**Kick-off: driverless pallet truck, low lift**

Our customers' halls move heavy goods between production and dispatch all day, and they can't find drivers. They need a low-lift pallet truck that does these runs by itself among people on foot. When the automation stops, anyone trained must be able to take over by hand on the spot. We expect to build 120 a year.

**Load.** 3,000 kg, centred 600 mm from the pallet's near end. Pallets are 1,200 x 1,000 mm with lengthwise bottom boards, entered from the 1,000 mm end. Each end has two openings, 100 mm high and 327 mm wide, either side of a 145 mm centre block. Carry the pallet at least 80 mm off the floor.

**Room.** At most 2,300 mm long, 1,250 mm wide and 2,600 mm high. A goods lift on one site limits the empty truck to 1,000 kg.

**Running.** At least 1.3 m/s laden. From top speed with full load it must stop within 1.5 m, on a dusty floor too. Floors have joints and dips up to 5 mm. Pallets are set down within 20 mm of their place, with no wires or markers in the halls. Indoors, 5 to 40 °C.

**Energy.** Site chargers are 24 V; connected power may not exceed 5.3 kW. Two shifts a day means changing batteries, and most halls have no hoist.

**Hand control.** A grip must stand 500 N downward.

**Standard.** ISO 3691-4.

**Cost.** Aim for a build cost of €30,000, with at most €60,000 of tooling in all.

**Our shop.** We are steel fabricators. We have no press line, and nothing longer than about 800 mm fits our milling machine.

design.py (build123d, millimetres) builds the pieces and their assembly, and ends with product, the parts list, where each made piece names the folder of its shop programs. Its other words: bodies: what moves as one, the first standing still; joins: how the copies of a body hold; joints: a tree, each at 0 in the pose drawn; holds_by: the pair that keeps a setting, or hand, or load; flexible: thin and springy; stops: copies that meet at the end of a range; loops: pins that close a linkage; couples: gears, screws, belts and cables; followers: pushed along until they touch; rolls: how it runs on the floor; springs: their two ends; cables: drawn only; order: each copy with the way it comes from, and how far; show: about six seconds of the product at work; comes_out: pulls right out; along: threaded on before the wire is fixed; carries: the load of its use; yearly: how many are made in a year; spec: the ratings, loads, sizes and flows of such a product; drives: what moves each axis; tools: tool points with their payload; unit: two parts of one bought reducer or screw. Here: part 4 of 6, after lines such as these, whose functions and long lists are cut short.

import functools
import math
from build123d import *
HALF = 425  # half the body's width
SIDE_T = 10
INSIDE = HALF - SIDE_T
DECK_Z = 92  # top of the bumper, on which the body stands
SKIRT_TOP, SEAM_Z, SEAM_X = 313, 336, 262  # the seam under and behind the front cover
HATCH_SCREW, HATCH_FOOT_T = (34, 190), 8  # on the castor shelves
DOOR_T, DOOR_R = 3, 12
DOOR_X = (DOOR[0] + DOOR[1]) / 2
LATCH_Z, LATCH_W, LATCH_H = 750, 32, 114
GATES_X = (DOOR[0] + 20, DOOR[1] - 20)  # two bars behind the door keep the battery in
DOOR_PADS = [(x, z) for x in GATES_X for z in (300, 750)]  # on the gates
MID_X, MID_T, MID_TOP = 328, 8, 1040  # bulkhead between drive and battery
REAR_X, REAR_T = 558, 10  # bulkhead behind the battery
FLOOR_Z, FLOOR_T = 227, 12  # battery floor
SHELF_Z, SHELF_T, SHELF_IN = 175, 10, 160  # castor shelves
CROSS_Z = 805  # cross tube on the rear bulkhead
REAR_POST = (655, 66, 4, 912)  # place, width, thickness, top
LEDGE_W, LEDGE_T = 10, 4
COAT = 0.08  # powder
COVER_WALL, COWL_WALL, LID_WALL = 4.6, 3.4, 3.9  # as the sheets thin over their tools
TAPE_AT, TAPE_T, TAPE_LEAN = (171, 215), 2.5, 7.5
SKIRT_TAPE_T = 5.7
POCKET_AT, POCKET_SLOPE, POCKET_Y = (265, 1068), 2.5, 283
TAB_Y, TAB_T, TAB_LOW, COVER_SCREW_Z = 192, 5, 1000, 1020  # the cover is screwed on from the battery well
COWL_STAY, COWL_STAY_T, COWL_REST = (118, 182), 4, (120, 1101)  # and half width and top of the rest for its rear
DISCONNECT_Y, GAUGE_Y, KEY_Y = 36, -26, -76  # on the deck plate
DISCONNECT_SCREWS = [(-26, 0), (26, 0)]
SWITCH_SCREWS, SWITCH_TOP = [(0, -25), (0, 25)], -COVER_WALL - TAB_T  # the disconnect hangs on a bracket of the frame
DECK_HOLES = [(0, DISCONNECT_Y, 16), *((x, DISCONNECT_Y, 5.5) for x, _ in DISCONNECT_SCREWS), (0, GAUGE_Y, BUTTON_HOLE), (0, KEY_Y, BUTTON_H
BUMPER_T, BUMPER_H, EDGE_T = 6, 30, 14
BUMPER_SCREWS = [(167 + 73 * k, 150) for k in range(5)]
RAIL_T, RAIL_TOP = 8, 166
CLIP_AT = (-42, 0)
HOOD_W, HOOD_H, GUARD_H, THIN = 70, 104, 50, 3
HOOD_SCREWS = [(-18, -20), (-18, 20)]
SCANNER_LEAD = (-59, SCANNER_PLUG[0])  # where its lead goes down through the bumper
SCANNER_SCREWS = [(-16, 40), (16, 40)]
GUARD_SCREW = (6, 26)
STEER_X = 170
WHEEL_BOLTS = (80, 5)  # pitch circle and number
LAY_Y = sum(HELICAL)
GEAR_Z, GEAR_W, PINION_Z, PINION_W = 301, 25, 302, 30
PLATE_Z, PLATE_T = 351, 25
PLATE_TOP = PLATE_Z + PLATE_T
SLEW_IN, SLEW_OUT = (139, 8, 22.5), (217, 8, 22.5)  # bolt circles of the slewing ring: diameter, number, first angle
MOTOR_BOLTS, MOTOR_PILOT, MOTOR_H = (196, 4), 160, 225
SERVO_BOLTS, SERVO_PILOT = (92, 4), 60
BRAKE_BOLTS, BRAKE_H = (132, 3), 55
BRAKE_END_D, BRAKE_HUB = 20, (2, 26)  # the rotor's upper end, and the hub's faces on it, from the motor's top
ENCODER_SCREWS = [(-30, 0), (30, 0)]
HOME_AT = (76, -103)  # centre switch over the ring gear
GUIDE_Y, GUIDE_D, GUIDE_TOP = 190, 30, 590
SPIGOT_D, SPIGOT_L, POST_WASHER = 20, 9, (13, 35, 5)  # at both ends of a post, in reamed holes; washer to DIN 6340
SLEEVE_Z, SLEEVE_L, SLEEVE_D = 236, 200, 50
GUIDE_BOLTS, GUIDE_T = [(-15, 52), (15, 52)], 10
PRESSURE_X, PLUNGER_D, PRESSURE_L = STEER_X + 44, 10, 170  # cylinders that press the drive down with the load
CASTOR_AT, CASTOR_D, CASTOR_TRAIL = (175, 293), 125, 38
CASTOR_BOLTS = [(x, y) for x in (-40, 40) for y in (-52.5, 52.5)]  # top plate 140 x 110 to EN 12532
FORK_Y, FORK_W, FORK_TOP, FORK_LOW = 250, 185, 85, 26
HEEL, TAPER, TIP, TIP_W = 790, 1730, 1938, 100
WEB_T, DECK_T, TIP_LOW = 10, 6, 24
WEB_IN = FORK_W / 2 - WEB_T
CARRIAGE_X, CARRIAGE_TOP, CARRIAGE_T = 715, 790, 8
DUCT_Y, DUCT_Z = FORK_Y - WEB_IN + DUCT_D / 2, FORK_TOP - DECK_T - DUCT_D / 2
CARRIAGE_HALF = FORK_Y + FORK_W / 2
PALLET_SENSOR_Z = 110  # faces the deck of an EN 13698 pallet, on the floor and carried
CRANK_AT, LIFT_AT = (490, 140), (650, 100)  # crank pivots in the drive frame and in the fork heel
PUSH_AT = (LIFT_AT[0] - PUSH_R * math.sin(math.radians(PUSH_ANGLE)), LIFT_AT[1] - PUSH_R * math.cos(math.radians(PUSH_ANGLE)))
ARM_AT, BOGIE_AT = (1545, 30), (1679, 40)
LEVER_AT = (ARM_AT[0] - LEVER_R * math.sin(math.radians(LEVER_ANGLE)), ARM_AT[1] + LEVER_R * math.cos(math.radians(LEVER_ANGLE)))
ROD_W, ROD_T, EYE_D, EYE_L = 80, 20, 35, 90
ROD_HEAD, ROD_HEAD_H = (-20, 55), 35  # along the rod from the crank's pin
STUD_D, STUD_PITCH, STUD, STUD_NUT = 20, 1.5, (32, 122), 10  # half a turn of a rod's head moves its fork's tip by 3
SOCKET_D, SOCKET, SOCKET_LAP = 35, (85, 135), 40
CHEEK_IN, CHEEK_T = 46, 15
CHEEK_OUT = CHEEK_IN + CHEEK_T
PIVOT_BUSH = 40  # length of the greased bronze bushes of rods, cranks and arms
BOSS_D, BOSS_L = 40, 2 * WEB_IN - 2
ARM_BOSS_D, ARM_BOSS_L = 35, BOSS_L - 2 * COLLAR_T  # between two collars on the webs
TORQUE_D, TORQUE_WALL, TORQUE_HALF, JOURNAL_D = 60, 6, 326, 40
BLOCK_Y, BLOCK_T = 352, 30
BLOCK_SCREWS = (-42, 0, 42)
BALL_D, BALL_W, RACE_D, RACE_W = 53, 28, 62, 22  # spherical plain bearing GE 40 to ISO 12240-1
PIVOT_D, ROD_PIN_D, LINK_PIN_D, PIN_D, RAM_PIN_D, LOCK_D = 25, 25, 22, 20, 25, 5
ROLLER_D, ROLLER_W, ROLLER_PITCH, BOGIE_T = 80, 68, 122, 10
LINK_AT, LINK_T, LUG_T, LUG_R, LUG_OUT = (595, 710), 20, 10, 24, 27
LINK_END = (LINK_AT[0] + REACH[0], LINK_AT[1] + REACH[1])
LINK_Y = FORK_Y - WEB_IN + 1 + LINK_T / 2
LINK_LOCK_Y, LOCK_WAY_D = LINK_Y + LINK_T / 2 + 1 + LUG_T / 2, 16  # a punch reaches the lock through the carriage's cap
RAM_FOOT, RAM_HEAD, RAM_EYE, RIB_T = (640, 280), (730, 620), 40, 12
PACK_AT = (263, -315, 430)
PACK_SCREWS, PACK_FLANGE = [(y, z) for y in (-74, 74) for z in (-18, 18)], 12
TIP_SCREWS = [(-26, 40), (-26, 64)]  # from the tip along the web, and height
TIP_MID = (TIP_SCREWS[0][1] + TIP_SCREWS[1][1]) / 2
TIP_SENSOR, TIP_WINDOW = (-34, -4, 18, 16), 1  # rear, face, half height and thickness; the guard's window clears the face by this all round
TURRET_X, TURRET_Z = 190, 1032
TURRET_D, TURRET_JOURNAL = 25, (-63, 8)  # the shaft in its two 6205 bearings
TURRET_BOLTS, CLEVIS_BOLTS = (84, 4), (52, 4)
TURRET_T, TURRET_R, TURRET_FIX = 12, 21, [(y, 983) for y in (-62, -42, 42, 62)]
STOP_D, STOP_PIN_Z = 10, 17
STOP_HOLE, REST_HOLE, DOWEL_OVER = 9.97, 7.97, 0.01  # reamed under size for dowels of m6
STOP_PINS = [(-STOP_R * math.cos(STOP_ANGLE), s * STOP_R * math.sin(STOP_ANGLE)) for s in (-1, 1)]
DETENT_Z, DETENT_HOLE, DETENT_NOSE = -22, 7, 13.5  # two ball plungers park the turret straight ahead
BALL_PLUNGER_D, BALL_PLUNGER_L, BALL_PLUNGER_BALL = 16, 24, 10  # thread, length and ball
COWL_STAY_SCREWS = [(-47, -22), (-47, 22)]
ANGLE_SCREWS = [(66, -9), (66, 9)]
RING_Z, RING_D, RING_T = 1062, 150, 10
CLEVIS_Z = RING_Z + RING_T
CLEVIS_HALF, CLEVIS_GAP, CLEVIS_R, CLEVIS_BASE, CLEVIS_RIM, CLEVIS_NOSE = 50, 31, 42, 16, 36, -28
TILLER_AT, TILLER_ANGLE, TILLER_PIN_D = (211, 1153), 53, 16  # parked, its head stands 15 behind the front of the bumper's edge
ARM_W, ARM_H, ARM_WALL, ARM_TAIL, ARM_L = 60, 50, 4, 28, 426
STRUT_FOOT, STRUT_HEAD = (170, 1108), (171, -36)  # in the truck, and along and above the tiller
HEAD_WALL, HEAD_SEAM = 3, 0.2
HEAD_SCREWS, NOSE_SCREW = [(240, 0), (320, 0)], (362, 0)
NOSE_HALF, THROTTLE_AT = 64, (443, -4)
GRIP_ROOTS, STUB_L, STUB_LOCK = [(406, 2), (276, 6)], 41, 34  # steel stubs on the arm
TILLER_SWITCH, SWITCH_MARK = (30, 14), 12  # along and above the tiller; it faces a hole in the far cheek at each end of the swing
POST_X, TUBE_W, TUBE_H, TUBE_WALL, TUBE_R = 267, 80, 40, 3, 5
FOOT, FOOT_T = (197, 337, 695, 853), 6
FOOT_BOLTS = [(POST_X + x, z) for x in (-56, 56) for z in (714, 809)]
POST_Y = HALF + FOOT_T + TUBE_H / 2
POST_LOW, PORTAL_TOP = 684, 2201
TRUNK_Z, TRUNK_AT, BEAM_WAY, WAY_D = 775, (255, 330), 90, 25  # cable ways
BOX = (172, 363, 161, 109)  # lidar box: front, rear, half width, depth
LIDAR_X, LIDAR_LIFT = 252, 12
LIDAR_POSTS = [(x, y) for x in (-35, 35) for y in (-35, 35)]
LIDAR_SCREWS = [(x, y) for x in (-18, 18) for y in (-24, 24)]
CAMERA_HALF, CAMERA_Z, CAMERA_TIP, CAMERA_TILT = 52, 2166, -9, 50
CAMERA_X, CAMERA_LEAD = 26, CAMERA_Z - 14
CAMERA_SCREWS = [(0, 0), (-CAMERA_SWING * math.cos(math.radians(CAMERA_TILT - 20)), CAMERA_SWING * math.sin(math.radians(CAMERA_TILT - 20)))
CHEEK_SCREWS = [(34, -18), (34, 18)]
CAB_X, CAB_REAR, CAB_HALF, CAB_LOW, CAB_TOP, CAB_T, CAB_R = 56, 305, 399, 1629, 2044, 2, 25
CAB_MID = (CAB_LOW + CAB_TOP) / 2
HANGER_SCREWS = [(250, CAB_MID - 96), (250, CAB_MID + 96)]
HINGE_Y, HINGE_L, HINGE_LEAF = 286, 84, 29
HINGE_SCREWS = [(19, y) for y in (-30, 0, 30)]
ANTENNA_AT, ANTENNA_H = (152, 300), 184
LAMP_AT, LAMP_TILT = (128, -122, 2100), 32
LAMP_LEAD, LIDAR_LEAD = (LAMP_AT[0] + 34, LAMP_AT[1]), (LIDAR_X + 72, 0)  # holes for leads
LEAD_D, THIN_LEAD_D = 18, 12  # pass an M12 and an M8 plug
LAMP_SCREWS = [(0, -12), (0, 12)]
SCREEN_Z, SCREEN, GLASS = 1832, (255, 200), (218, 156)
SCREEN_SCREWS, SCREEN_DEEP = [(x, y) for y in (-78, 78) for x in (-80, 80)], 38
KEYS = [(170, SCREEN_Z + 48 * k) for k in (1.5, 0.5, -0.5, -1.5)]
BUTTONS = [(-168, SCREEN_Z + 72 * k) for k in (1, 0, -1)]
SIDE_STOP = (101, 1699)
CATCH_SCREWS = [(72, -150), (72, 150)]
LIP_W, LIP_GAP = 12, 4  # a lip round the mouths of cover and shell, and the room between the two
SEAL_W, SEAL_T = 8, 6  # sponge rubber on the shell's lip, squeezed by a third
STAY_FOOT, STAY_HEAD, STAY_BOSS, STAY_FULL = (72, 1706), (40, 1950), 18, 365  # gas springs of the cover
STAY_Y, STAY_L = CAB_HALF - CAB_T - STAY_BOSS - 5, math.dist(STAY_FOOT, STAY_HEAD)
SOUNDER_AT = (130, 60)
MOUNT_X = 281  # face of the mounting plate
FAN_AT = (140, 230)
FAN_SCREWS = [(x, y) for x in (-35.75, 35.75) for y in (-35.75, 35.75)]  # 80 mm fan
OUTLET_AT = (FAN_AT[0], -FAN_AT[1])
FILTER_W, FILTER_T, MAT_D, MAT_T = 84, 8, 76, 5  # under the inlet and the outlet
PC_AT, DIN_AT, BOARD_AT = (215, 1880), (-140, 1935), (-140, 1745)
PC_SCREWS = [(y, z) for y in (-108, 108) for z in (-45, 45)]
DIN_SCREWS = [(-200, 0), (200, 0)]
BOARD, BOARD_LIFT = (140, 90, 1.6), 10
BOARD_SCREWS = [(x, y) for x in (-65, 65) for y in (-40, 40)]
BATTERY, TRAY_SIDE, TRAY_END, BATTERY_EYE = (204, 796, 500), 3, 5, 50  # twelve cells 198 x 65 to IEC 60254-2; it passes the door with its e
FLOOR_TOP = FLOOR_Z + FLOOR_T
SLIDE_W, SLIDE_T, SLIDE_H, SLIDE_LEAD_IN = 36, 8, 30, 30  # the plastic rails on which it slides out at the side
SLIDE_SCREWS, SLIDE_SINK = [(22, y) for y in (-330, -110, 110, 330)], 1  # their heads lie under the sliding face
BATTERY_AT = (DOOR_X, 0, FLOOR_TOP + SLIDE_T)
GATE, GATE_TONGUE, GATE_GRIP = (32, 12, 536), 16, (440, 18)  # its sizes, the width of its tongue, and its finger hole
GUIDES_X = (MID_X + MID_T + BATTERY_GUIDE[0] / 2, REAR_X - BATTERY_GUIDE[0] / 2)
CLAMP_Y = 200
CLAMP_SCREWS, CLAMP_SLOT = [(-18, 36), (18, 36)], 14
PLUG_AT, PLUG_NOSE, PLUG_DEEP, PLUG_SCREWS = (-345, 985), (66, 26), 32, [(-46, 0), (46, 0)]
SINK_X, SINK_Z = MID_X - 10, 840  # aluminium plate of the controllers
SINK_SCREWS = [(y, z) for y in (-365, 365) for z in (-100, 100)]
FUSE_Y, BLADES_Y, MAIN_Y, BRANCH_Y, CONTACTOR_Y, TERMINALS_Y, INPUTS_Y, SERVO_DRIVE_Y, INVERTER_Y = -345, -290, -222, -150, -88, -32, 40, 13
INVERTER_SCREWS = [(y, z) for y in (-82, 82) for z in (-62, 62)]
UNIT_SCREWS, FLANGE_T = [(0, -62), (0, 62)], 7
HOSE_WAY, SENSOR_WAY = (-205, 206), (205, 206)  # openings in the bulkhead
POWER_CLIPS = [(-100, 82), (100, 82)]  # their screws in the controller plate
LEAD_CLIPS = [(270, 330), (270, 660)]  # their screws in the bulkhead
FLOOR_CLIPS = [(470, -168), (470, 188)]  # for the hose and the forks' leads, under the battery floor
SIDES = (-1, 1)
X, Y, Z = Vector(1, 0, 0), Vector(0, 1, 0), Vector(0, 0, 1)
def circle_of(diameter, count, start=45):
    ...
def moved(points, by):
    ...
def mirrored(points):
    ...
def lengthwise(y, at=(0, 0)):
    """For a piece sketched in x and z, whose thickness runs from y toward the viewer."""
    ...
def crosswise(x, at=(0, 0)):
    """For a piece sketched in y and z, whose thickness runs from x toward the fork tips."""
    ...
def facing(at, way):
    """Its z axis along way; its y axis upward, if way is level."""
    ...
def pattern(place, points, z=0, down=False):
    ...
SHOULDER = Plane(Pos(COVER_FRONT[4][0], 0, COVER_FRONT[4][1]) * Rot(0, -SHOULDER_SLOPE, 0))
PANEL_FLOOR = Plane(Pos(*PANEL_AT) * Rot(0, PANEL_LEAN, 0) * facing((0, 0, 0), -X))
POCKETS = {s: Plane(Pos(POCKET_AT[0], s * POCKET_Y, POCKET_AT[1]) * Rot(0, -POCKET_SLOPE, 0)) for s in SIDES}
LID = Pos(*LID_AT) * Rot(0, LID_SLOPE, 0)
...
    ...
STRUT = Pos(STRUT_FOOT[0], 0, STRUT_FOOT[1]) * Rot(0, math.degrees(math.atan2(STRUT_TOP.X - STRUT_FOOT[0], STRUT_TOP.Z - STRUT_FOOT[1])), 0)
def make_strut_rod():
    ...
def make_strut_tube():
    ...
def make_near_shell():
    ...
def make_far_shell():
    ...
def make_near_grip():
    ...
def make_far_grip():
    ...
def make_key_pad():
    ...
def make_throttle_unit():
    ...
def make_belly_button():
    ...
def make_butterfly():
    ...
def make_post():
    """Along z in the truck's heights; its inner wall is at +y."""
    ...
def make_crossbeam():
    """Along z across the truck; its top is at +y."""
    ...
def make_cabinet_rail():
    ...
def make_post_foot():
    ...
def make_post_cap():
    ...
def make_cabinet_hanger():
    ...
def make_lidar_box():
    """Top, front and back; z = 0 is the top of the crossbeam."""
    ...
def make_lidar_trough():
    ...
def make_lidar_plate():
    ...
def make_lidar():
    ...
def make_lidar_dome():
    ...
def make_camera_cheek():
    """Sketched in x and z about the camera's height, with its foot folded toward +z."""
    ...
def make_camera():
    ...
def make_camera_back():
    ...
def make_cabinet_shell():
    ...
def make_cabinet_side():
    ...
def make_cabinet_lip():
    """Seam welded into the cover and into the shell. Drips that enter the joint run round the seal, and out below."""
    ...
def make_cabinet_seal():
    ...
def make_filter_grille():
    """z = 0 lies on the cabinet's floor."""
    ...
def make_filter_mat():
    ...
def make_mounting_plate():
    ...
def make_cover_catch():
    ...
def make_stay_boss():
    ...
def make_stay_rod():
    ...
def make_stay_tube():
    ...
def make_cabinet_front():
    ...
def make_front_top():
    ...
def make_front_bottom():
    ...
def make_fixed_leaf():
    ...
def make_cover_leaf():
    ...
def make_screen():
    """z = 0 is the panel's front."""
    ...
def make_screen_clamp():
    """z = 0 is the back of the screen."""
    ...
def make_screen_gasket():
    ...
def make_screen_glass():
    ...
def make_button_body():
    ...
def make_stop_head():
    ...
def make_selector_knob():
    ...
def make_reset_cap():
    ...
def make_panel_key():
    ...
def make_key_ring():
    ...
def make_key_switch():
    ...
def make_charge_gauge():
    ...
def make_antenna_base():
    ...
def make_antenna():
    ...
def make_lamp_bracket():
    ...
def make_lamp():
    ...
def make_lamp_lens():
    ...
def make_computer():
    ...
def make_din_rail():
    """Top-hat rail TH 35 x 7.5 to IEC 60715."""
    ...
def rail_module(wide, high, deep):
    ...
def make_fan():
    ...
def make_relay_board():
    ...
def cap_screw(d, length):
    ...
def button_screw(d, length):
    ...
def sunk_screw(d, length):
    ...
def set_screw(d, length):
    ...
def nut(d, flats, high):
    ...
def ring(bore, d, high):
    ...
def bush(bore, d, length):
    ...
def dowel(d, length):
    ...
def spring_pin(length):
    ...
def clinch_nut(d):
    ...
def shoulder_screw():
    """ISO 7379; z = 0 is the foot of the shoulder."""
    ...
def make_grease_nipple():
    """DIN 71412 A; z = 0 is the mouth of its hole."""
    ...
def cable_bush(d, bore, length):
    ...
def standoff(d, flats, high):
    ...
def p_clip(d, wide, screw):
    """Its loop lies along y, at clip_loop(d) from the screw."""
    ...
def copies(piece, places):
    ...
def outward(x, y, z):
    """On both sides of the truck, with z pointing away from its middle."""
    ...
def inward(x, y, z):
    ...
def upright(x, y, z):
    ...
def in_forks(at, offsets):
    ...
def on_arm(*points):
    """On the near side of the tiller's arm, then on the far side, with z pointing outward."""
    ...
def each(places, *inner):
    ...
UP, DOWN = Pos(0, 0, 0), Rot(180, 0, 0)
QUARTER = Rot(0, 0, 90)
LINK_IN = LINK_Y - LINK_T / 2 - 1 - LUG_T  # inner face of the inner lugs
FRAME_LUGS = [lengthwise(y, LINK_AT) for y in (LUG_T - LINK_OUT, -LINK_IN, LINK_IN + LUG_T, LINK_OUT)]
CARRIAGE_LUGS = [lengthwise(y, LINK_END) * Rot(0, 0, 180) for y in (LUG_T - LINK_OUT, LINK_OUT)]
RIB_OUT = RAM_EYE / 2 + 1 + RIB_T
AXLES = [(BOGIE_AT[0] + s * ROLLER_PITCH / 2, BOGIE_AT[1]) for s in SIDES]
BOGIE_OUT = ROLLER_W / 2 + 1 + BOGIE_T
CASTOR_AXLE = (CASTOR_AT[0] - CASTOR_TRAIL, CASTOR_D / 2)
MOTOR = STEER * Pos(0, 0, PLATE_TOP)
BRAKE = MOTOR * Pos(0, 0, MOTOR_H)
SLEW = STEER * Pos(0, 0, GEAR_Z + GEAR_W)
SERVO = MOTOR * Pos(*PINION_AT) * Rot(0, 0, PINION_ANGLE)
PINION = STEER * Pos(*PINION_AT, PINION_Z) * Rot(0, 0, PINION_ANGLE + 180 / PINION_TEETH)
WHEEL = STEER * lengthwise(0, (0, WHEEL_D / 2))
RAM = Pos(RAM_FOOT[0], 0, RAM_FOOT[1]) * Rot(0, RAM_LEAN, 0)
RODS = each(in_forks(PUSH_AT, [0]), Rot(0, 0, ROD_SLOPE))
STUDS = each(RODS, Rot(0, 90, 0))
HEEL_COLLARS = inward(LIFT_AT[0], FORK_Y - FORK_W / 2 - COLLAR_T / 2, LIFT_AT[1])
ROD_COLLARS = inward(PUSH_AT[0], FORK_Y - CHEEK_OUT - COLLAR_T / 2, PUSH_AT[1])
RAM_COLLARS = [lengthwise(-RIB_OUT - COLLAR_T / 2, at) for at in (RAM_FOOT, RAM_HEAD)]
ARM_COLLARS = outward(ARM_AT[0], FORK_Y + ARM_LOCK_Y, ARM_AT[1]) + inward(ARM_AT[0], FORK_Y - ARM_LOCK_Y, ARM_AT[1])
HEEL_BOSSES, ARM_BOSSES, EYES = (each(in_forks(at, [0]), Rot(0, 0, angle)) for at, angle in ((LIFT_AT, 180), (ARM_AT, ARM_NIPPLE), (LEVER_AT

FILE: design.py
NIPPLES = [p for seats, d in ((HEEL_BOSSES, BOSS_D), (ARM_BOSSES, ARM_BOSS_D), (EYES, EYE_D)) for p in each(seats, crosswise(d / 2))] + each(RODS, crosswise(ROD_HEAD[0]) * DOWN)
SLIDES = [Pos(MID_X + MID_T, 0, FLOOR_TOP), Pos(REAR_X, 0, FLOOR_TOP) * Rot(0, 0, 180)]
POST_ENDS = each(upright(STEER_X, GUIDE_Y, SHELF_Z), DOWN) + upright(STEER_X, GUIDE_Y, GUIDE_TOP + GUIDE_T)
ACROSS, SLANT = Rot(90, 0, 0), Rot(0, 0, -45)
ROLLERS = [place for at in AXLES for place in in_forks(at, [0])]
TIPS = [web_nose(s, -s) * Pos(0, TIP_MID, 0) * Rot(0, 0, 180 * (s < 0)) for s in SIDES]
SCANNERS = [scanner_place(s) for s in SIDES]
CONSOLE = POCKETS[-1].location
SWITCH = CONSOLE * Pos(0, DISCONNECT_Y)
DOOR_FACE = lengthwise(DOOR_T - HALF)
LATCH = DOOR_FACE * Pos(DOOR_X, LATCH_Z)
UNITS = {y: facing((SINK_X, y, SINK_Z), -X) for y in (INVERTER_Y, SERVO_DRIVE_Y, INPUTS_Y, TERMINALS_Y, CONTACTOR_Y, BRANCH_Y, MAIN_Y, BLADES_Y, FUSE_Y)}
PLUG = facing((MID_X, *PLUG_AT), -X)
POWER_HOLDS = [facing((SINK_X, y, SINK_Z + z), -X) * QUARTER for y, z in POWER_CLIPS]
LEAD_HOLDS = [facing((MID_X, *at), -X) for at in LEAD_CLIPS]
FLOOR_HOLDS = [Pos(*at, FLOOR_Z) * DOWN * Rot(0, 0, -90 * s) for at, s in zip(FLOOR_CLIPS, SIDES)]
CLAMPS = [lengthwise(s * CLAMP_Y, (MID_X + MID_T, BATTERY_AT[2] + BATTERY[2])) for s in SIDES]
HOUSING = TURRET * Pos(0, 0, TURRET_Z)
DETENTS = each([HOUSING], *inward(0, DETENT_NOSE, DETENT_Z))
DETENT_SEAT = 12.5 + math.sqrt(BALL_PLUNGER_BALL ** 2 - DETENT_HOLE ** 2) / 2  # of a ball's middle from the axis
ROOF = Pos(0, 0, PORTAL_TOP)
LIDAR = ROOF * Pos(LIDAR_X, 0, THIN + LIDAR_LIFT)
HINGES = upright(CAB_X, HINGE_Y, CAB_TOP)
COVER_LEAVES = each(HINGES, Rot(0, 0, 180))
STAY_BOSSES = each([p for x, z in (STAY_FOOT, STAY_HEAD) for p in outward(x, CAB_HALF - CAB_T, z)], DOWN)
STAYS = each(upright(STAY_FOOT[0], STAY_Y, STAY_FOOT[1]), Rot(0, math.degrees(math.atan2(STAY_HEAD[0] - STAY_FOOT[0], STAY_HEAD[1] - STAY_FOOT[1])), 0))
SOUNDER = Pos(*SOUNDER_AT, CAB_LOW) * DOWN
PANEL_KEYS = [facing((0, *at), -X) for at in KEYS]
PANEL_BUTTONS = [facing((0, *at), -X) for at in BUTTONS] + outward(SIDE_STOP[0], CAB_HALF, SIDE_STOP[1])
STOP_BUTTONS = [PANEL_BUTTONS[k] for k in (0, 3, 4)]
DISPLAY = facing((0, 0, SCREEN_Z), -X)
SCREEN_CLAMPS = [DISPLAY * Pos(x, y, -SCREEN_DEEP) * Rot(0, 0, 180 * (y < 0)) for x, y in SCREEN_SCREWS]
COMPUTER, DIN, CARD = (facing((MOUNT_X, *at), -X) for at in (PC_AT, DIN_AT, BOARD_AT))
FAN = Pos(*FAN_AT, CAB_LOW + CAB_T)
FILTERS = pattern(UP, [FAN_AT, OUTLET_AT], CAB_LOW, True)
MOUTH = crosswise(CAB_X + 1, (0, CAB_MID))
MODULES = {"safety": (-130, 112, 100, 118), "switch": (-25, 62, 110, 100), "radio": (50, 45, 110, 105), "converter": (130, 62, 125, 112)}  # along the rail, and sizes

if __name__ == "__main__":
    assembly = Compound(children=[
        lengthwise(-INSIDE) * make_door_side(),  # Door side-1
        lengthwise(INSIDE) * make_blind_side(),  # Blind side-1
        crosswise(MID_X) * make_mid_bulkhead(),  # Mid bulkhead-1
        crosswise(REAR_X) * make_rear_bulkhead(),  # Rear bulkhead-1
        Pos(0, 0, FLOOR_Z) * make_battery_floor(),  # Battery floor-1
        *copies(make_battery_guide(), [Pos(x, INSIDE, FLOOR_TOP) * Rot(0, 0, 180) * crosswise(0) for x in GUIDES_X]),  # Battery guide
        *copies(make_battery_gate(), [lengthwise(GATE[1] - INSIDE, (x, FLOOR_TOP)) for x in GATES_X]),  # Battery gate
        *copies(make_battery_rail(), SLIDES),  # Battery rail
        *copies(sunk_screw(5, 16), each(SLIDES, *pattern(UP, SLIDE_SCREWS, SLIDE_T - SLIDE_SINK))),  # Battery rail screw
        *copies(make_castor_shelf(), [Pos(0, 0, SHELF_Z + SHELF_T) * DOWN, Pos(0, 0, SHELF_Z)]),  # Castor shelf
        lengthwise(0, (REAR_X + REAR_T + 20, CROSS_Z)) * make_cross_tube(),  # Cross tube-1
        *copies(make_foot_rib(), [lengthwise(RIB_T - RIB_OUT), lengthwise(RIB_OUT)]),  # Foot rib
        *copies(make_link_lug(), FRAME_LUGS + CARRIAGE_LUGS),  # Link lug
        crosswise(SIDE_T) * make_front_rail(),  # Front rail-1
        lengthwise(0) * make_rear_cover(),  # Rear cover-1
        *copies(make_rear_post(), [crosswise(REAR_POST[0], (y, 0)) for y in (-INSIDE, INSIDE - REAR_POST[1])]),  # Rear post
        *copies(make_lid_ledge(), each([LID], *upright(0, INSIDE - LEDGE_W / 2, -LEDGE_T - COAT))),  # Lid ledge
        *copies(make_cover_tab(), [Pos(0, s * TAB_Y - POCKET_Y, 0) * POCKETS[1].location for s in SIDES]),  # Cover tab
        SWITCH * make_switch_bracket(),  # Switch bracket-1
        crosswise(0) * make_wheel_hatch(),  # Wheel hatch-1
        *copies(make_hatch_foot(), upright(0, HATCH_SCREW[1], SHELF_Z + SHELF_T)),  # Hatch foot
        *copies(cap_screw(8, 20), upright(*HATCH_SCREW, SHELF_Z + SHELF_T + HATCH_FOOT_T)),  # Hatch screw
        DOOR_FACE * make_door(),  # Door-1
        Pos(DOOR_X, 0, 0) * Rot(0, 0, 180) * crosswise(0) * make_door_hook(),  # Door hook-1
        LATCH * make_door_latch(),  # Door latch-1
        LATCH * make_latch_bolt(),  # Latch bolt-1
        LATCH * make_latch_bracket(),  # Latch bracket-1
        LATCH * Pos(0, 0, DOOR_T - SIDE_T - 10.5) * DOWN * button_screw(5, 10),  # Latch screw-1
        *copies(make_door_pad(), pattern(DOOR_FACE, DOOR_PADS, down=True)),  # Door pad
        Location() * make_front_cover(),  # Front cover-1
        PANEL_FLOOR.location * Pos(0, 0, TAPE_T) * make_front_panel(),  # Front panel-1
        *copies(tape(18, 270, TAPE_T), [PANEL_FLOOR.location * Pos(s * TAPE_AT[0], TAPE_AT[1]) * Rot(0, 0, -s * TAPE_LEAN) for s in SIDES]),  # Panel tape
        facing((SIDE_T, 0, SKIRT_TOP + 9), -X) * tape(280, 10, SKIRT_TAPE_T),  # Skirt tape-1
        SHOULDER.location * make_cowl(),  # Cowl-1
        Location() * make_cowl_stay(),  # Cowl stay-1
        *copies(cap_screw(5, 12), pattern(HOUSING, COWL_STAY_SCREWS, -TURRET_T - COWL_STAY_T, True)),  # Cowl stay screw
        *copies(button_screw(5, 10), cowl_screws(-1) + cowl_screws(1)),  # Cowl screw
        *copies(sunk_screw(6, 16), pattern(crosswise(MID_X + MID_T), mirrored([(TAB_Y, COVER_SCREW_Z)]))),  # Cover screw
        LID * make_battery_lid(),  # Battery lid-1
        CONSOLE * make_deck_plate(),  # Deck plate-1
        POCKETS[1].location * make_deck_mat(),  # Deck mat-1
        SWITCH * make_disconnect(),  # Disconnect-1
        *copies(sunk_screw(5, 12), pattern(SWITCH, SWITCH_SCREWS, -COVER_WALL)),  # Switch screw
        SWITCH * make_disconnect_knob(),  # Disconnect knob-1
        *copies(button_screw(5, 12), pattern(SWITCH, DISCONNECT_SCREWS, 2)),  # Disconnect screw
        CONSOLE * Pos(0, GAUGE_Y, 2) * make_charge_gauge(),  # Charge gauge-1
        CONSOLE * Pos(0, KEY_Y, 2) * make_key_switch(),  # Key switch-1
        *copies(nut(22, 26, 4), pattern(CONSOLE, DECK_HOLES[3:], -COVER_WALL, True)),  # Deck nut

        Pos(0, 0, DECK_Z - BUMPER_T) * make_bumper_plate(),  # Bumper plate-1
        Pos(0, 0, DECK_Z - BUMPER_H) * make_bumper_rim(),  # Bumper rim-1
        Pos(0, 0, DECK_Z - BUMPER_H) * make_bumper_edge(),  # Bumper edge-1
        *copies(make_bumper_rail(), [lengthwise(RAIL_T - INSIDE), lengthwise(INSIDE)]),  # Bumper rail
        *copies(button_screw(6, 20), [facing((x, s * HALF, z), (0, s, 0)) for s in SIDES for x, z in BUMPER_SCREWS]),  # Bumper screw
        Pos(*CLIP_AT, DECK_Z - BUMPER_T) * DOWN * p_clip(12, 12, 5),  # Cable clip-1
        Pos(*CLIP_AT, DECK_Z) * button_screw(5, 12),  # Clip screw-1
        Pos(*CLIP_AT, DECK_Z - BUMPER_T - 1) * DOWN * nut(5, 8, 4.7),  # Clip nut-1
        *copies(make_scanner_hood(), SCANNERS),  # Scanner hood
        *copies(make_scanner_guard(), SCANNERS),  # Scanner guard
        *copies(make_scanner(), SCANNERS),  # Scanner
        *copies(make_scanner_head(), SCANNERS),  # Scanner head
        *copies(clinch_nut(5), each(SCANNERS, *pattern(UP, HOOD_SCREWS, THIN))),  # Hood nut
        *copies(button_screw(5, 12), each(SCANNERS, *pattern(UP, HOOD_SCREWS, -BUMPER_T, True))),  # Hood screw
        *copies(button_screw(4, 10), each(SCANNERS, *pattern(crosswise(-HOOD_W / 2), SCANNER_SCREWS, down=True))),  # Scanner screw
        *copies(button_screw(4, 10), each(SCANNERS, *outward(GUARD_SCREW[0], HOOD_W / 2, GUARD_SCREW[1]))),  # Guard screw

        STEER * Pos(0, 0, PLATE_Z) * make_drive_plate(),  # Drive plate-1
        *copies(make_guide_sleeve(), upright(STEER_X, GUIDE_Y, SLEEVE_Z + SLEEVE_L / 2)),  # Guide sleeve
        *copies(bush(GUIDE_D, GUIDE_D + 4, 30), upright(STEER_X, GUIDE_Y, SLEEVE_Z + 2) + upright(STEER_X, GUIDE_Y, SLEEVE_Z + SLEEVE_L - 32)),  # Guide bush
        *copies(make_guide_post(), upright(STEER_X, GUIDE_Y, SHELF_Z + SHELF_T - SPIGOT_L)),  # Guide post
        *copies(make_drive_spring(), upright(STEER_X, GUIDE_Y, SLEEVE_Z + SLEEVE_L)),  # Drive spring
        *copies(make_guide_bracket(), upright(STEER_X, GUIDE_Y, GUIDE_TOP)),  # Guide bracket
        *copies(ring(*POST_WASHER), POST_ENDS),  # Post washer
        *copies(cap_screw(12, 30), each(POST_ENDS, Pos(0, 0, POST_WASHER[2]))),  # Post screw
        *copies(cap_screw(8, 20), pattern(crosswise(MID_X - GUIDE_T), mirrored(moved(GUIDE_BOLTS, (GUIDE_Y, GUIDE_TOP))), down=True)),  # Bracket screw
        *copies(make_pressure_barrel(), upright(PRESSURE_X, GUIDE_Y, GUIDE_TOP)),  # Pressure barrel
        *copies(make_pressure_plunger(), upright(PRESSURE_X, GUIDE_Y, PLATE_TOP)),  # Pressure plunger
        *copies(cap_screw(10, 25), upright(PRESSURE_X, GUIDE_Y, GUIDE_TOP + GUIDE_T)),  # Pressure screw
        SLEW * make_slew_outer(),  # Slewing outer ring-1
        SLEW * make_slew_inner(),  # Slewing inner ring-1
        *copies(cap_screw(8, 35), pattern(SLEW, circle_of(*SLEW_OUT), 13, True)),  # Outer ring screw
        *copies(cap_screw(8, 50), pattern(SLEW, circle_of(*SLEW_IN), 17)),  # Inner ring screw
        STEER * Pos(0, 0, GEAR_Z) * make_ring_gear(),  # Ring gear-1
        PINION * make_pinion(),  # Pinion-1
        PINION * make_pinion_key(),  # Pinion key-1
        PINION * make_steering_shaft(),  # Steering shaft-1
        PINION * DOWN * ring(6.4, 24, 2),  # Pinion washer-1
        PINION * DOWN * Pos(0, 0, 2) * cap_screw(6, 16),  # Pinion screw-1
        SERVO * make_steering_servo(),  # Steering servo-1
        *copies(cap_screw(6, 25), pattern(SERVO, circle_of(*SERVO_BOLTS), 10)),  # Servo screw
        SLEW * Pos(*HOME_AT, 2) * barrel_sensor(12, 62),  # Centre switch-1
        MOTOR * Pos(*HOME_AT) * nut(12, 17, 4),  # Centre switch nut-1
        STEER * make_gearbox(),  # Gearbox-1
        STEER * make_gearbox_input(),  # Gearbox input-1
        STEER * Pos(0, LAY_Y, 0) * make_gearbox_layshaft(),  # Gearbox layshaft-1
        WHEEL * make_gearbox_output(),  # Gearbox output-1
        WHEEL * make_wheel_centre(),  # Wheel centre-1
        WHEEL * make_wheel_tyre(),  # Wheel tyre-1
        *copies(cap_screw(12, 30), pattern(WHEEL, circle_of(*WHEEL_BOLTS, 90), 20)),  # Wheel screw
        MOTOR * make_traction_motor(),  # Traction stator-1
        MOTOR * make_traction_rotor(),  # Traction rotor-1
        MOTOR * MOTOR_KEY_SEAT.location * make_motor_key(),  # Motor key-1
        MOTOR * BRAKE_KEY_SEAT.location * make_brake_key(),  # Brake key-1
        *copies(cap_screw(10, 30), pattern(MOTOR, circle_of(*MOTOR_BOLTS), 12)),  # Motor screw
        BRAKE * make_brake(),  # Brake-1
        BRAKE * make_brake_disc(),  # Brake disc-1
        BRAKE * Pos(0, 0, BRAKE_HUB[1]) * make_brake_circlip(),  # Brake circlip-1
        *copies(cap_screw(6, 30), pattern(BRAKE, circle_of(*BRAKE_BOLTS, 90), 20)),  # Brake screw
        BRAKE * Pos(0, 0, BRAKE_H) * make_motor_encoder(),  # Motor encoder-1
        *copies(cap_screw(4, 12), pattern(BRAKE, ENCODER_SCREWS, BRAKE_H + 4)),  # Encoder screw
        *copies(make_castor_plate(), upright(*CASTOR_AT, SHELF_Z)),  # Castor plate
        *copies(make_castor_fork(), upright(*CASTOR_AT, SHELF_Z)),  # Castor fork
        *copies(make_castor_wheel(), [lengthwise(s * CASTOR_AT[1], CASTOR_AXLE) for s in SIDES]),  # Castor wheel
        *copies(cap_screw(10, 20), each(upright(*CASTOR_AT, SHELF_Z), *pattern(UP, CASTOR_BOLTS, -8, True))),  # Castor screw

        *copies(make_near_web(), in_forks((0, 0), [-WEB_IN])),  # Near web
        *copies(make_far_web(), in_forks((0, 0), [WEB_IN])),  # Far web
        *copies(make_fork_deck(), upright(0, FORK_Y, FORK_TOP - DECK_T)),  # Fork deck
        *copies(make_lead_guard(), [crosswise(0, (s * DUCT_Y, DUCT_Z)) for s in SIDES]),  # Lead guard
        *copies(make_fork_tip(), [crosswise(TIP - WEB_T, (s * FORK_Y, 0)) for s in SIDES]),  # Fork tip
        *copies(make_tip_guard(), TIPS),  # Tip guard
        *copies(make_tip_sensor(), TIPS),  # Tip photocell

        *copies(button_screw(4, 25), each(TIPS, *pattern(UP, moved(TIP_SCREWS, (0, -TIP_MID)), THIN + TIP_SENSOR[3]))),  # Photocell screw
        Location() * make_carriage_plate(),  # Carriage plate-1
        Pos(0, 0, CARRIAGE_TOP - DECK_T) * make_carriage_cap(),  # Carriage cap-1
        *copies(make_carriage_rib(), [lengthwise(-LINK_IN), lengthwise(LINK_IN + WEB_T)]),  # Carriage rib
        *copies(make_head_rib(), [lengthwise(RIB_T - RIB_OUT), lengthwise(RIB_OUT)]),  # Head rib
        crosswise(HEEL) * make_pallet_stop(),  # Pallet stop-1
        facing((HEEL - 2, 0, PALLET_SENSOR_Z), -X) * barrel_sensor(18, 50),  # Pallet sensor-1
        facing((HEEL - CARRIAGE_T, 0, PALLET_SENSOR_Z), -X) * nut(18, 24, 4),  # Pallet sensor nut-1
        lengthwise(0, CRANK_AT) * make_torque_tube(),  # Torque tube-1
        *copies(make_crank_journal(), outward(CRANK_AT[0], TORQUE_HALF, CRANK_AT[1])),  # Crank journal
        *copies(make_crank_cheek(), in_forks((0, 0), [-CHEEK_IN, CHEEK_OUT])),  # Crank cheek
        *copies(make_pivot_boss(), HEEL_BOSSES),  # Pivot boss
        *copies(make_arm_boss(), ARM_BOSSES),  # Arm boss
        *copies(make_crank_block(), inward(CRANK_AT[0], BLOCK_Y + BLOCK_T, CRANK_AT[1])),  # Crank block
        *copies(make_crank_bush(), outward(CRANK_AT[0], BLOCK_Y + BALL_W / 2, CRANK_AT[1])),  # Crank bush
        *copies(make_crank_ball(), outward(CRANK_AT[0], BLOCK_Y + BALL_W / 2, CRANK_AT[1])),  # Crank ball
        *copies(sunk_screw(12, 35), [Pos(CRANK_AT[0] + x, s * (BLOCK_Y + BLOCK_T / 2), FLOOR_Z + FLOOR_T) for s in SIDES for x in BLOCK_SCREWS]),  # Block screw
        *copies(bush(PIVOT_D, PIVOT_D + 3, PIVOT_BUSH), [p for at, long in ((LIFT_AT, BOSS_L), (ARM_AT, ARM_BOSS_L)) for p in in_forks(at, [PIVOT_BUSH + 1 - long / 2, long / 2 - 1])]),  # Pivot bush
        *copies(make_pin_collar(), HEEL_COLLARS + RAM_COLLARS + ARM_COLLARS + ROD_COLLARS),  # Pin collar
        *copies(make_heel_pin(), inward(LIFT_AT[0], CARRIAGE_HALF, LIFT_AT[1])),  # Heel pin
        *copies(make_pivot_pin(), outward(ARM_AT[0], FORK_Y - FORK_W / 2, ARM_AT[1])),  # Pivot pin
        *copies(spring_pin(40), each(HEEL_COLLARS + ARM_COLLARS[:2], ACROSS)),  # Pivot lock
        *copies(make_push_rod(), each(RODS, ACROSS)),  # Push rod
        *copies(make_rod_socket(), each(STUDS, Pos(0, 0, sum(SOCKET) / 2))),  # Rod socket
        *copies(make_rod_stud(), STUDS),  # Rod stud
        *copies(nut(STUD_D, 30, STUD_NUT), each(STUDS, Pos(0, 0, ROD_HEAD[1]), Pos(0, 0, SOCKET[0] - STUD_NUT))),  # Rod nut
        *copies(make_rod_head(), RODS),  # Rod head
        *copies(make_rod_eye(), EYES),  # Rod eye
        *copies(bush(ROD_PIN_D, ROD_PIN_D + 3, PIVOT_BUSH), [p for at in (PUSH_AT, LEVER_AT) for p in in_forks(at, [PIVOT_BUSH + 0.5 - EYE_L / 2, EYE_L / 2 - 0.5])]),  # Rod bush
        *copies(make_grease_nipple(), NIPPLES),  # Grease nipple
        *copies(make_crank_pin(), inward(PUSH_AT[0], FORK_Y + CHEEK_OUT, PUSH_AT[1])),  # Crank pin
        *copies(make_rod_pin(), each(in_forks(LEVER_AT, [CHEEK_OUT]), SLANT)),  # Rod pin
        *copies(spring_pin(40), each(ROD_COLLARS + each(in_forks(LEVER_AT, [CHEEK_T / 2 - CHEEK_OUT]), SLANT), ACROSS)),  # Rod lock
        *copies(make_arm_cheek(), in_forks((0, 0), [-CHEEK_IN, CHEEK_OUT])),  # Arm cheek
        *copies(make_bogie_plate(), in_forks(BOGIE_AT, [BOGIE_T - BOGIE_OUT, BOGIE_OUT])),  # Bogie plate
        *copies(bush(PIN_D, PIN_D + 3, BOGIE_T), in_forks(BOGIE_AT, [BOGIE_T - BOGIE_OUT, BOGIE_OUT])),  # Bogie bush
        *copies(make_trunnion(), each(upright(0, FORK_Y, 0), *outward(BOGIE_AT[0], BOGIE_OUT - BOGIE_T, BOGIE_AT[1]))),  # Trunnion
        *copies(spring_pin(36), each(upright(0, FORK_Y, 0), *upright(BOGIE_AT[0], CHEEK_OUT - CHEEK_T / 2, BOGIE_AT[1]))),  # Trunnion lock
        *copies(make_roller_axle(), each(ROLLERS, Pos(0, 0, -BOGIE_OUT))),  # Roller axle
        *copies(spring_pin(36), each(ROLLERS, *[Pos(0, 0, s * (BOGIE_T / 2 - BOGIE_OUT)) * ACROSS for s in SIDES])),  # Axle lock
        *copies(make_roller_core(), ROLLERS),  # Roller core
        *copies(make_roller_tyre(), ROLLERS),  # Roller tyre
        *copies(ring(PIN_D, 28.6, 14), each(ROLLERS, Pos(0, 0, ROLLER_W / 2 - 14), Pos(0, 0, -ROLLER_W / 2))),  # Roller inner ring
        *copies(ring(28.6, 47, 14), each(ROLLERS, Pos(0, 0, ROLLER_W / 2 - 14), Pos(0, 0, -ROLLER_W / 2))),  # Roller outer ring
        *copies(ring(PIN_D, 28, 1), each(ROLLERS, Pos(0, 0, ROLLER_W / 2), Pos(0, 0, -ROLLER_W / 2 - 1))),  # Roller shim
        *copies(make_upper_link(), [lengthwise(s * LINK_Y + LINK_T / 2, LINK_AT) for s in SIDES]),  # Upper link
        *copies(bush(LINK_PIN_D, LINK_PIN_D + 3, LINK_T), [lengthwise(s * LINK_Y + LINK_T / 2, at) for at in (LINK_AT, LINK_END) for s in SIDES]),  # Link bush
        *copies(make_link_pin(), [p for x, z in (LINK_AT, LINK_END) for p in outward(x, LINK_IN, z)]),  # Link pin
        *copies(spring_pin(36), [p for x, z in (LINK_AT, LINK_END) for p in upright(x, LINK_LOCK_Y, z)]),  # Link lock
        RAM * make_ram_barrel(),  # Cylinder barrel-1
        RAM * make_ram(),  # Cylinder ram-1
        *copies(make_ram_pin(), [lengthwise(RIB_OUT, at) for at in (RAM_FOOT, RAM_HEAD)]),  # Ram pin
        *copies(spring_pin(40), each(RAM_COLLARS, ACROSS)),  # Ram lock
        Pos(*PACK_AT) * make_pump_block(),  # Pump block-1
        Pos(*PACK_AT) * make_pump_motor(),  # Pump motor-1
        Pos(*PACK_AT) * make_pump_tank(),  # Oil tank-1
        *copies(cap_screw(8, 20), pattern(crosswise(MID_X - PACK_FLANGE, PACK_AT[1:]), PACK_SCREWS, down=True)),  # Pump screw
        FLOOR_HOLDS[0] * p_clip(15, 12, 5),  # Hose clip-1
        *copies(p_clip(12, 12, 5), [*LEAD_HOLDS, FLOOR_HOLDS[1]]),  # Lead clip
        *copies(button_screw(5, 8), each(LEAD_HOLDS + FLOOR_HOLDS, Pos(0, 0, 1))),  # Lead clip screw

        Pos(*BATTERY_AT) * make_battery_tray(),  # Battery tray-1
        Pos(*BATTERY_AT) * make_battery_cells(),  # Battery cells-1
        *copies(make_battery_clamp(), CLAMPS),  # Battery clamp
        *copies(cap_screw(6, 12), each(CLAMPS, *[crosswise(5, (z, y)) for y, z in CLAMP_SCREWS])),  # Clamp screw
        PLUG * make_battery_socket(),  # Battery socket-1
        PLUG * make_battery_plug(),  # Battery plug-1
        *copies(cap_screw(6, 16), pattern(PLUG, PLUG_SCREWS, 8)),  # Plug screw
        *copies(p_clip(30, 16, 6), POWER_HOLDS),  # Power clip
        *copies(button_screw(6, 10), each(POWER_HOLDS, Pos(0, 0, 1))),  # Power clip screw
        crosswise(SINK_X, (0, SINK_Z)) * make_controller_plate(),  # Controller plate-1
        *copies(cap_screw(8, 20), pattern(crosswise(SINK_X, (0, SINK_Z)), SINK_SCREWS, down=True)),  # Controller plate screw
        UNITS[INVERTER_Y] * make_inverter(),  # Traction inverter-1
        UNITS[SERVO_DRIVE_Y] * make_servo_drive(),  # Servo driver-1
        UNITS[INPUTS_Y] * make_input_module(),  # Input module-1
        UNITS[TERMINALS_Y] * make_stop_terminals(),  # Stop terminals-1
        UNITS[CONTACTOR_Y] * make_contactor(),  # Contactor-1
        UNITS[BRANCH_Y] * make_branch_fuses(),  # Branch fuses-1
        UNITS[MAIN_Y] * make_main_contactor(),  # Main contactor-1
        UNITS[FUSE_Y] * make_main_fuse(),  # Main fuse-1
        UNITS[BLADES_Y] * make_control_fuses(),  # Control fuses-1
        *copies(cap_screw(6, 16), [p for y, unit in UNITS.items() for p in pattern(unit, INVERTER_SCREWS if y == INVERTER_Y else UNIT_SCREWS, FLANGE_T)]),  # Unit screw

        HOUSING * make_turret_bracket(),  # Turret bracket-1
        *copies(cap_screw(8, 20), pattern(crosswise(MID_X - TURRET_T), TURRET_FIX, down=True)),  # Turret screw
        HOUSING * make_turret_housing(),  # Turret housing-1
        *copies(sunk_screw(6, 20), pattern(HOUSING, circle_of(*TURRET_BOLTS), 8)),  # Housing screw
        *copies(dowel(STOP_D + DOWEL_OVER, 32), pattern(HOUSING, STOP_PINS, -10)),  # Stop pin
        HOUSING * crosswise(-48, (0, STOP_PIN_Z)) * dowel(STOP_D + DOWEL_OVER, 36),  # Stop finger-1
        *copies(ring(TURRET_D, 33.6, 15), each([HOUSING], Pos(0, 0, -7), Pos(0, 0, -47))),  # Turret inner ring
        *copies(ring(33.6, 52, 15), each([HOUSING], Pos(0, 0, -7), Pos(0, 0, -47))),  # Turret outer ring
        HOUSING * make_turret_shaft(),  # Turret shaft-1
        *copies(make_detent_body(), DETENTS),  # Detent body
        *copies(make_detent_ball(), each(DETENTS, Pos(0, 0, DETENT_NOSE - DETENT_SEAT))),  # Detent ball
        HOUSING * Pos(0, 0, -61) * make_magnet_collar(),  # Magnet collar-1
        HOUSING * facing((-24.5, 0, -55), -X) * set_screw(5, 12),  # Collar screw-1
        HOUSING * make_angle_sensor(),  # Angle sensor-1
        *copies(cap_screw(4, 20), pattern(HOUSING, ANGLE_SCREWS)),  # Angle sensor screw
        TURRET * Pos(0, 0, RING_Z) * make_turret_ring(),  # Turret ring-1
        TURRET * Pos(0, 0, CLEVIS_Z) * make_clevis(),  # Clevis-1
        *copies(cap_screw(8, 40), pattern(TURRET, circle_of(*CLEVIS_BOLTS), CLEVIS_Z + CLEVIS_BASE)),  # Clevis screw
        lengthwise(CLEVIS_HALF, TILLER_AT) * make_tiller_pin(),  # Tiller pin-1
        *copies(make_clevis_cap(), outward(TILLER_AT[0], CLEVIS_HALF, TILLER_AT[1])),  # Clevis cap
        *copies(button_screw(6, 12), outward(TILLER_AT[0], CLEVIS_HALF + 2, TILLER_AT[1])),  # Cap screw
        lengthwise(CLEVIS_HALF, REST_AT) * dowel(8 + DOWEL_OVER, 2 * CLEVIS_HALF),  # Rest pin-1
        TILLER * crosswise(0) * make_tiller_arm(),  # Tiller arm-1
        TILLER * lengthwise(0) * make_tiller_boss(),  # Tiller boss-1
        *copies(bush(TILLER_PIN_D, TILLER_PIN_D + 2, 15), outward(TILLER_AT[0], CLEVIS_GAP - 16, TILLER_AT[1])),  # Tiller bush
        *copies(make_strut_lug(), [TILLER * lengthwise(y, (STRUT_HEAD[0], 0)) for y in (8, -4)]),  # Strut lug
        STRUT * make_strut_rod(),  # Gas spring rod-1
        STRUT * make_strut_tube(),  # Gas spring tube-1
        lengthwise(10, STRUT_FOOT) * dowel(6, 20),  # Strut foot pin-1
        TILLER * lengthwise(8, STRUT_HEAD) * dowel(6, 16),  # Strut head pin-1
        TILLER * make_near_shell(),  # Near shell-1
        TILLER * make_far_shell(),  # Far shell-1
        *copies(ring(4.3, 6, HEAD_WALL), on_arm(*HEAD_SCREWS, NOSE_SCREW)),  # Head sleeve
        *copies(button_screw(4, 8), each(on_arm(*HEAD_SCREWS), Pos(0, 0, HEAD_WALL))),  # Head screw
        *copies(button_screw(4, 16), each(on_arm(NOSE_SCREW), Pos(0, 0, HEAD_WALL))),  # Nose screw
        *copies(make_grip_stub(), on_arm(*GRIP_ROOTS)),  # Grip stub
        *copies(spring_pin(30), each(on_arm(*GRIP_ROOTS), lengthwise(0, (0, STUB_LOCK)))),  # Grip lock
        TILLER * facing((TILLER_SWITCH[0], -ARM_W / 2, TILLER_SWITCH[1]), Y) * barrel_sensor(8, 16),  # Tiller switch-1
        TILLER * make_near_grip(),  # Near grip-1
        TILLER * make_far_grip(),  # Far grip-1
        TILLER * make_key_pad(),  # Key pad-1
        TILLER * make_throttle_unit(),  # Throttle unit-1
        TILLER * make_belly_button(),  # Belly button-1
        *copies(make_butterfly(), each([TILLER], *outward(THROTTLE_AT[0], NOSE_HALF, THROTTLE_AT[1]))),  # Butterfly

        *copies(make_post(), [Pos(POST_X, -POST_Y, 0), Pos(POST_X, POST_Y, 0) * Rot(0, 0, 180)]),  # Post
        lengthwise(0, (POST_X, PORTAL_TOP - TUBE_H / 2)) * make_crossbeam(),  # Crossbeam-1
        lengthwise(0, (POST_X, CAB_LOW - TUBE_H / 2)) * make_cabinet_rail(),  # Cabinet rail-1
        *copies(make_post_foot(), [lengthwise(-HALF), lengthwise(HALF + FOOT_T)]),  # Post foot
        *copies(make_post_cap(), upright(POST_X, POST_Y, POST_LOW - THIN)),  # Post cap
        *copies(cap_screw(10, 16), [facing((x, s * (HALF + FOOT_T), z), (0, s, 0)) for s in SIDES for x, z in FOOT_BOLTS]),  # Foot screw
        *copies(cable_bush(WAY_D + 1, 22, SIDE_T + FOOT_T), each(outward(POST_X, INSIDE, TRUNK_Z), DOWN) + pattern(crosswise(MID_X), [HOSE_WAY, SENSOR_WAY], down=True)),  # Trunk bush
        *copies(cable_bush(WAY_D - 1, 21, 4), upright(*TRUNK_AT, CAB_LOW + CAB_T)),  # Floor bush
        *copies(cable_bush(LEAD_D, 6.4, THIN + BUMPER_T), [ROOF * Pos(*LIDAR_LEAD, THIN), facing((BOX[0], 0, CAMERA_LEAD), -X), *each(SCANNERS, Pos(*SCANNER_LEAD))]),  # Lead bush
        Pos(*LAMP_LEAD, CAB_TOP) * cable_bush(THIN_LEAD_D, 4.2, 6),  # Lamp bush-1
        *copies(make_cabinet_hanger(), [lengthwise(-CAB_HALF, (0, CAB_MID)), lengthwise(CAB_HALF, (0, CAB_MID)) * DOWN]),  # Cabinet hanger
        *copies(clinch_nut(6), [facing((x, s * (CAB_HALF + THIN), z), Y * s) for s in SIDES for x, z in HANGER_SCREWS]),  # Hanger nut
        *copies(button_screw(6, 10), [facing((x, s * (CAB_HALF - CAB_T), z), (0, -s, 0)) for s in SIDES for x, z in HANGER_SCREWS]),  # Hanger screw
        ROOF * make_lidar_box(),  # Lidar box-1
        *copies(clinch_nut(4), pattern(ROOF, moved(LIDAR_POSTS, (LIDAR_X, 0)), down=True)),  # Lidar nut
        *copies(clinch_nut(5), pattern(crosswise(BOX[0] + THIN, (0, CAMERA_Z)), mirrored(CHEEK_SCREWS))),  # Cheek nut
        ROOF * make_lidar_trough(),  # Lidar trough-1
        *copies(standoff(4, 7, LIDAR_LIFT), pattern(LIDAR, LIDAR_POSTS, -LIDAR_LIFT)),  # Lidar standoff
        LIDAR * make_lidar_plate(),  # Lidar plate-1
        *copies(button_screw(4, 8), pattern(LIDAR, LIDAR_POSTS, THIN)),  # Lidar plate screw
        LIDAR * Pos(0, 0, THIN) * make_lidar(),  # Lidar-1
        LIDAR * Pos(0, 0, THIN) * make_lidar_dome(),  # Lidar dome-1
        *copies(cap_screw(3, 8), pattern(LIDAR, LIDAR_SCREWS, down=True)),  # Lidar screw
        *copies(make_camera_cheek(), [lengthwise(-CAMERA_HALF, (0, CAMERA_Z)) * DOWN, lengthwise(CAMERA_HALF, (0, CAMERA_Z))]),  # Camera cheek
        *copies(button_screw(5, 8), pattern(crosswise(BOX[0] - THIN, (0, CAMERA_Z)), mirrored(CHEEK_SCREWS), down=True)),  # Cheek screw
        CAMERA * make_camera(),  # Camera-1
        CAMERA * make_camera_back(),  # Camera back-1
        *copies(button_screw(4, 10), [CAMERA * p for x, z in CAMERA_SCREWS for p in outward(x, CAMERA_HALF, z)]),  # Camera screw

        Location() * make_cabinet_shell(),  # Cabinet shell-1
        *copies(make_cabinet_side(), [lengthwise(CAB_T - CAB_HALF), lengthwise(CAB_HALF)]),  # Cabinet side
        *copies(make_cabinet_lip(), [MOUTH * Pos(0, 0, LIP_GAP / 2), MOUTH * Pos(0, 0, -LIP_GAP / 2 - CAB_T)]),  # Cabinet lip
        MOUTH * Pos(0, 0, LIP_GAP / 2 - SEAL_T) * make_cabinet_seal(),  # Cabinet seal-1
        Location() * make_mounting_plate(),  # Mounting plate-1
        *copies(clinch_nut(4), pattern(crosswise(MOUNT_X + CAB_T), moved(PC_SCREWS, PC_AT) + moved(DIN_SCREWS, DIN_AT))),  # Plate nut
        *copies(clinch_nut(3), pattern(crosswise(MOUNT_X + CAB_T, BOARD_AT), BOARD_SCREWS)),  # Board nut
        Pos(0, 0, CAB_LOW - THIN) * make_cover_catch(),  # Cover catch-1
        Location() * make_cabinet_front(),  # Cabinet front-1
        Pos(0, 0, CAB_TOP - CAB_T) * make_front_top(),  # Front top-1
        Pos(0, 0, CAB_LOW) * make_front_bottom(),  # Front bottom-1
        *copies(clinch_nut(5), pattern(UP, CATCH_SCREWS, CAB_LOW + CAB_T)),  # Catch nut
        *copies(button_screw(5, 8), pattern(UP, CATCH_SCREWS, CAB_LOW - THIN, True)),  # Catch screw
        *copies(make_fixed_leaf(), HINGES),  # Fixed leaf
        *copies(make_cover_leaf(), COVER_LEAVES),  # Cover leaf
        *copies(clinch_nut(4), each(HINGES, *pattern(UP, HINGE_SCREWS, -CAB_T, True))),  # Fixed leaf nut
        *copies(clinch_nut(4), each(COVER_LEAVES, *pattern(UP, HINGE_SCREWS, -CAB_T, True))),  # Cover leaf nut
        *copies(button_screw(4, 6), each(HINGES, *pattern(UP, HINGE_SCREWS, 2))),  # Fixed leaf screw
        *copies(button_screw(4, 6), each(COVER_LEAVES, *pattern(UP, HINGE_SCREWS, 2))),  # Cover leaf screw
        *copies(make_stay_boss(), STAY_BOSSES),  # Stay boss
        *copies(shoulder_screw(), each(STAY_BOSSES, Pos(0, 0, STAY_BOSS))),  # Stay screw
        *copies(make_stay_rod(), STAYS),  # Stay rod
        *copies(make_stay_tube(), STAYS),  # Stay tube
        DISPLAY * make_screen(),  # Touchscreen-1
        DISPLAY * make_screen_gasket(),  # Screen gasket-1
        DISPLAY * make_screen_glass(),  # Screen glass-1
        *copies(make_screen_clamp(), SCREEN_CLAMPS),  # Screen clamp
        *copies(button_screw(4, 10), each(SCREEN_CLAMPS, Pos(0, 0, -2) * DOWN)),  # Screen screw
        *copies(make_panel_key(), PANEL_KEYS),  # Panel key
        *copies(make_key_ring(), PANEL_KEYS),  # Key face
        *copies(nut(19, 22, 3), each(PANEL_KEYS, Pos(0, 0, -CAB_T) * DOWN)),  # Key nut
        *copies(make_button_body(), STOP_BUTTONS),  # Stop button
        *copies(make_stop_head(), STOP_BUTTONS),  # Stop head
        PANEL_BUTTONS[1] * make_button_body(),  # Mode selector-1
        PANEL_BUTTONS[1] * make_selector_knob(),  # Selector knob-1
        PANEL_BUTTONS[2] * make_button_body(),  # Reset button-1
        PANEL_BUTTONS[2] * make_reset_cap(),  # Reset cap-1
        SOUNDER * make_button_body(),  # Sounder-1
        *copies(nut(22, 26, 4), each([*PANEL_BUTTONS, SOUNDER], Pos(0, 0, -CAB_T) * DOWN)),  # Button nut
        *copies(make_antenna_base(), upright(*ANTENNA_AT, CAB_TOP)),  # Antenna base
        *copies(make_antenna(), upright(*ANTENNA_AT, CAB_TOP)),  # Antenna
        *copies(nut(10, 14, 3), each(upright(*ANTENNA_AT, CAB_TOP - CAB_T), DOWN)),  # Antenna nut

        Pos(*LAMP_AT[:2], CAB_TOP) * make_lamp_bracket(),  # Lamp bracket-1
        *copies(clinch_nut(4), pattern(Pos(*LAMP_AT[:2], CAB_TOP), LAMP_SCREWS, -CAB_T, True)),  # Lamp bracket nut
        *copies(button_screw(4, 6), pattern(Pos(*LAMP_AT[:2], CAB_TOP), LAMP_SCREWS, CAB_T)),  # Lamp bracket screw
        LAMP * make_lamp(),  # Warning lamp-1
        LAMP * make_lamp_lens(),  # Lamp lens-1
        *copies(button_screw(5, 10), each([LAMP], *outward(0, 29, 0))),  # Lamp screw
        COMPUTER * make_computer(),  # Navigation computer-1
        *copies(button_screw(4, 6), pattern(COMPUTER, PC_SCREWS, 2)),  # Computer screw
        DIN * make_din_rail(),  # DIN rail-1
        *copies(button_screw(4, 6), pattern(DIN, DIN_SCREWS, 1)),  # Rail screw
        DIN * Pos(MODULES["safety"][0], 0) * rail_module(*MODULES["safety"][1:]),  # Safety controller-1
        DIN * Pos(MODULES["switch"][0], 0) * rail_module(*MODULES["switch"][1:]),  # Ethernet switch-1
        DIN * Pos(MODULES["radio"][0], 0) * rail_module(*MODULES["radio"][1:]),  # Wireless client-1
        DIN * Pos(MODULES["converter"][0], 0) * rail_module(*MODULES["converter"][1:]),  # DC converter-1
        *copies(standoff(3, 5.5, BOARD_LIFT), pattern(CARD, BOARD_SCREWS)),  # Board standoff
        CARD * Pos(0, 0, BOARD_LIFT) * make_relay_board(),  # Relay board-1
        *copies(cap_screw(3, 6), pattern(CARD, BOARD_SCREWS, BOARD_LIFT + BOARD[2])),  # Board screw
        FAN * make_fan(),  # Fan-1
        *copies(make_filter_grille(), FILTERS),  # Filter grille
        *copies(make_filter_mat(), FILTERS),  # Filter mat
        *copies(button_screw(4, 20), pattern(FILTERS[0], FAN_SCREWS, FILTER_T)),  # Fan screw
        *copies(clinch_nut(4), pattern(FILTERS[1], FAN_SCREWS, -CAB_T, True)),  # Filter nut
        *copies(button_screw(4, 16), pattern(FILTERS[1], FAN_SCREWS, FILTER_T)),  # Filter screw
    ])
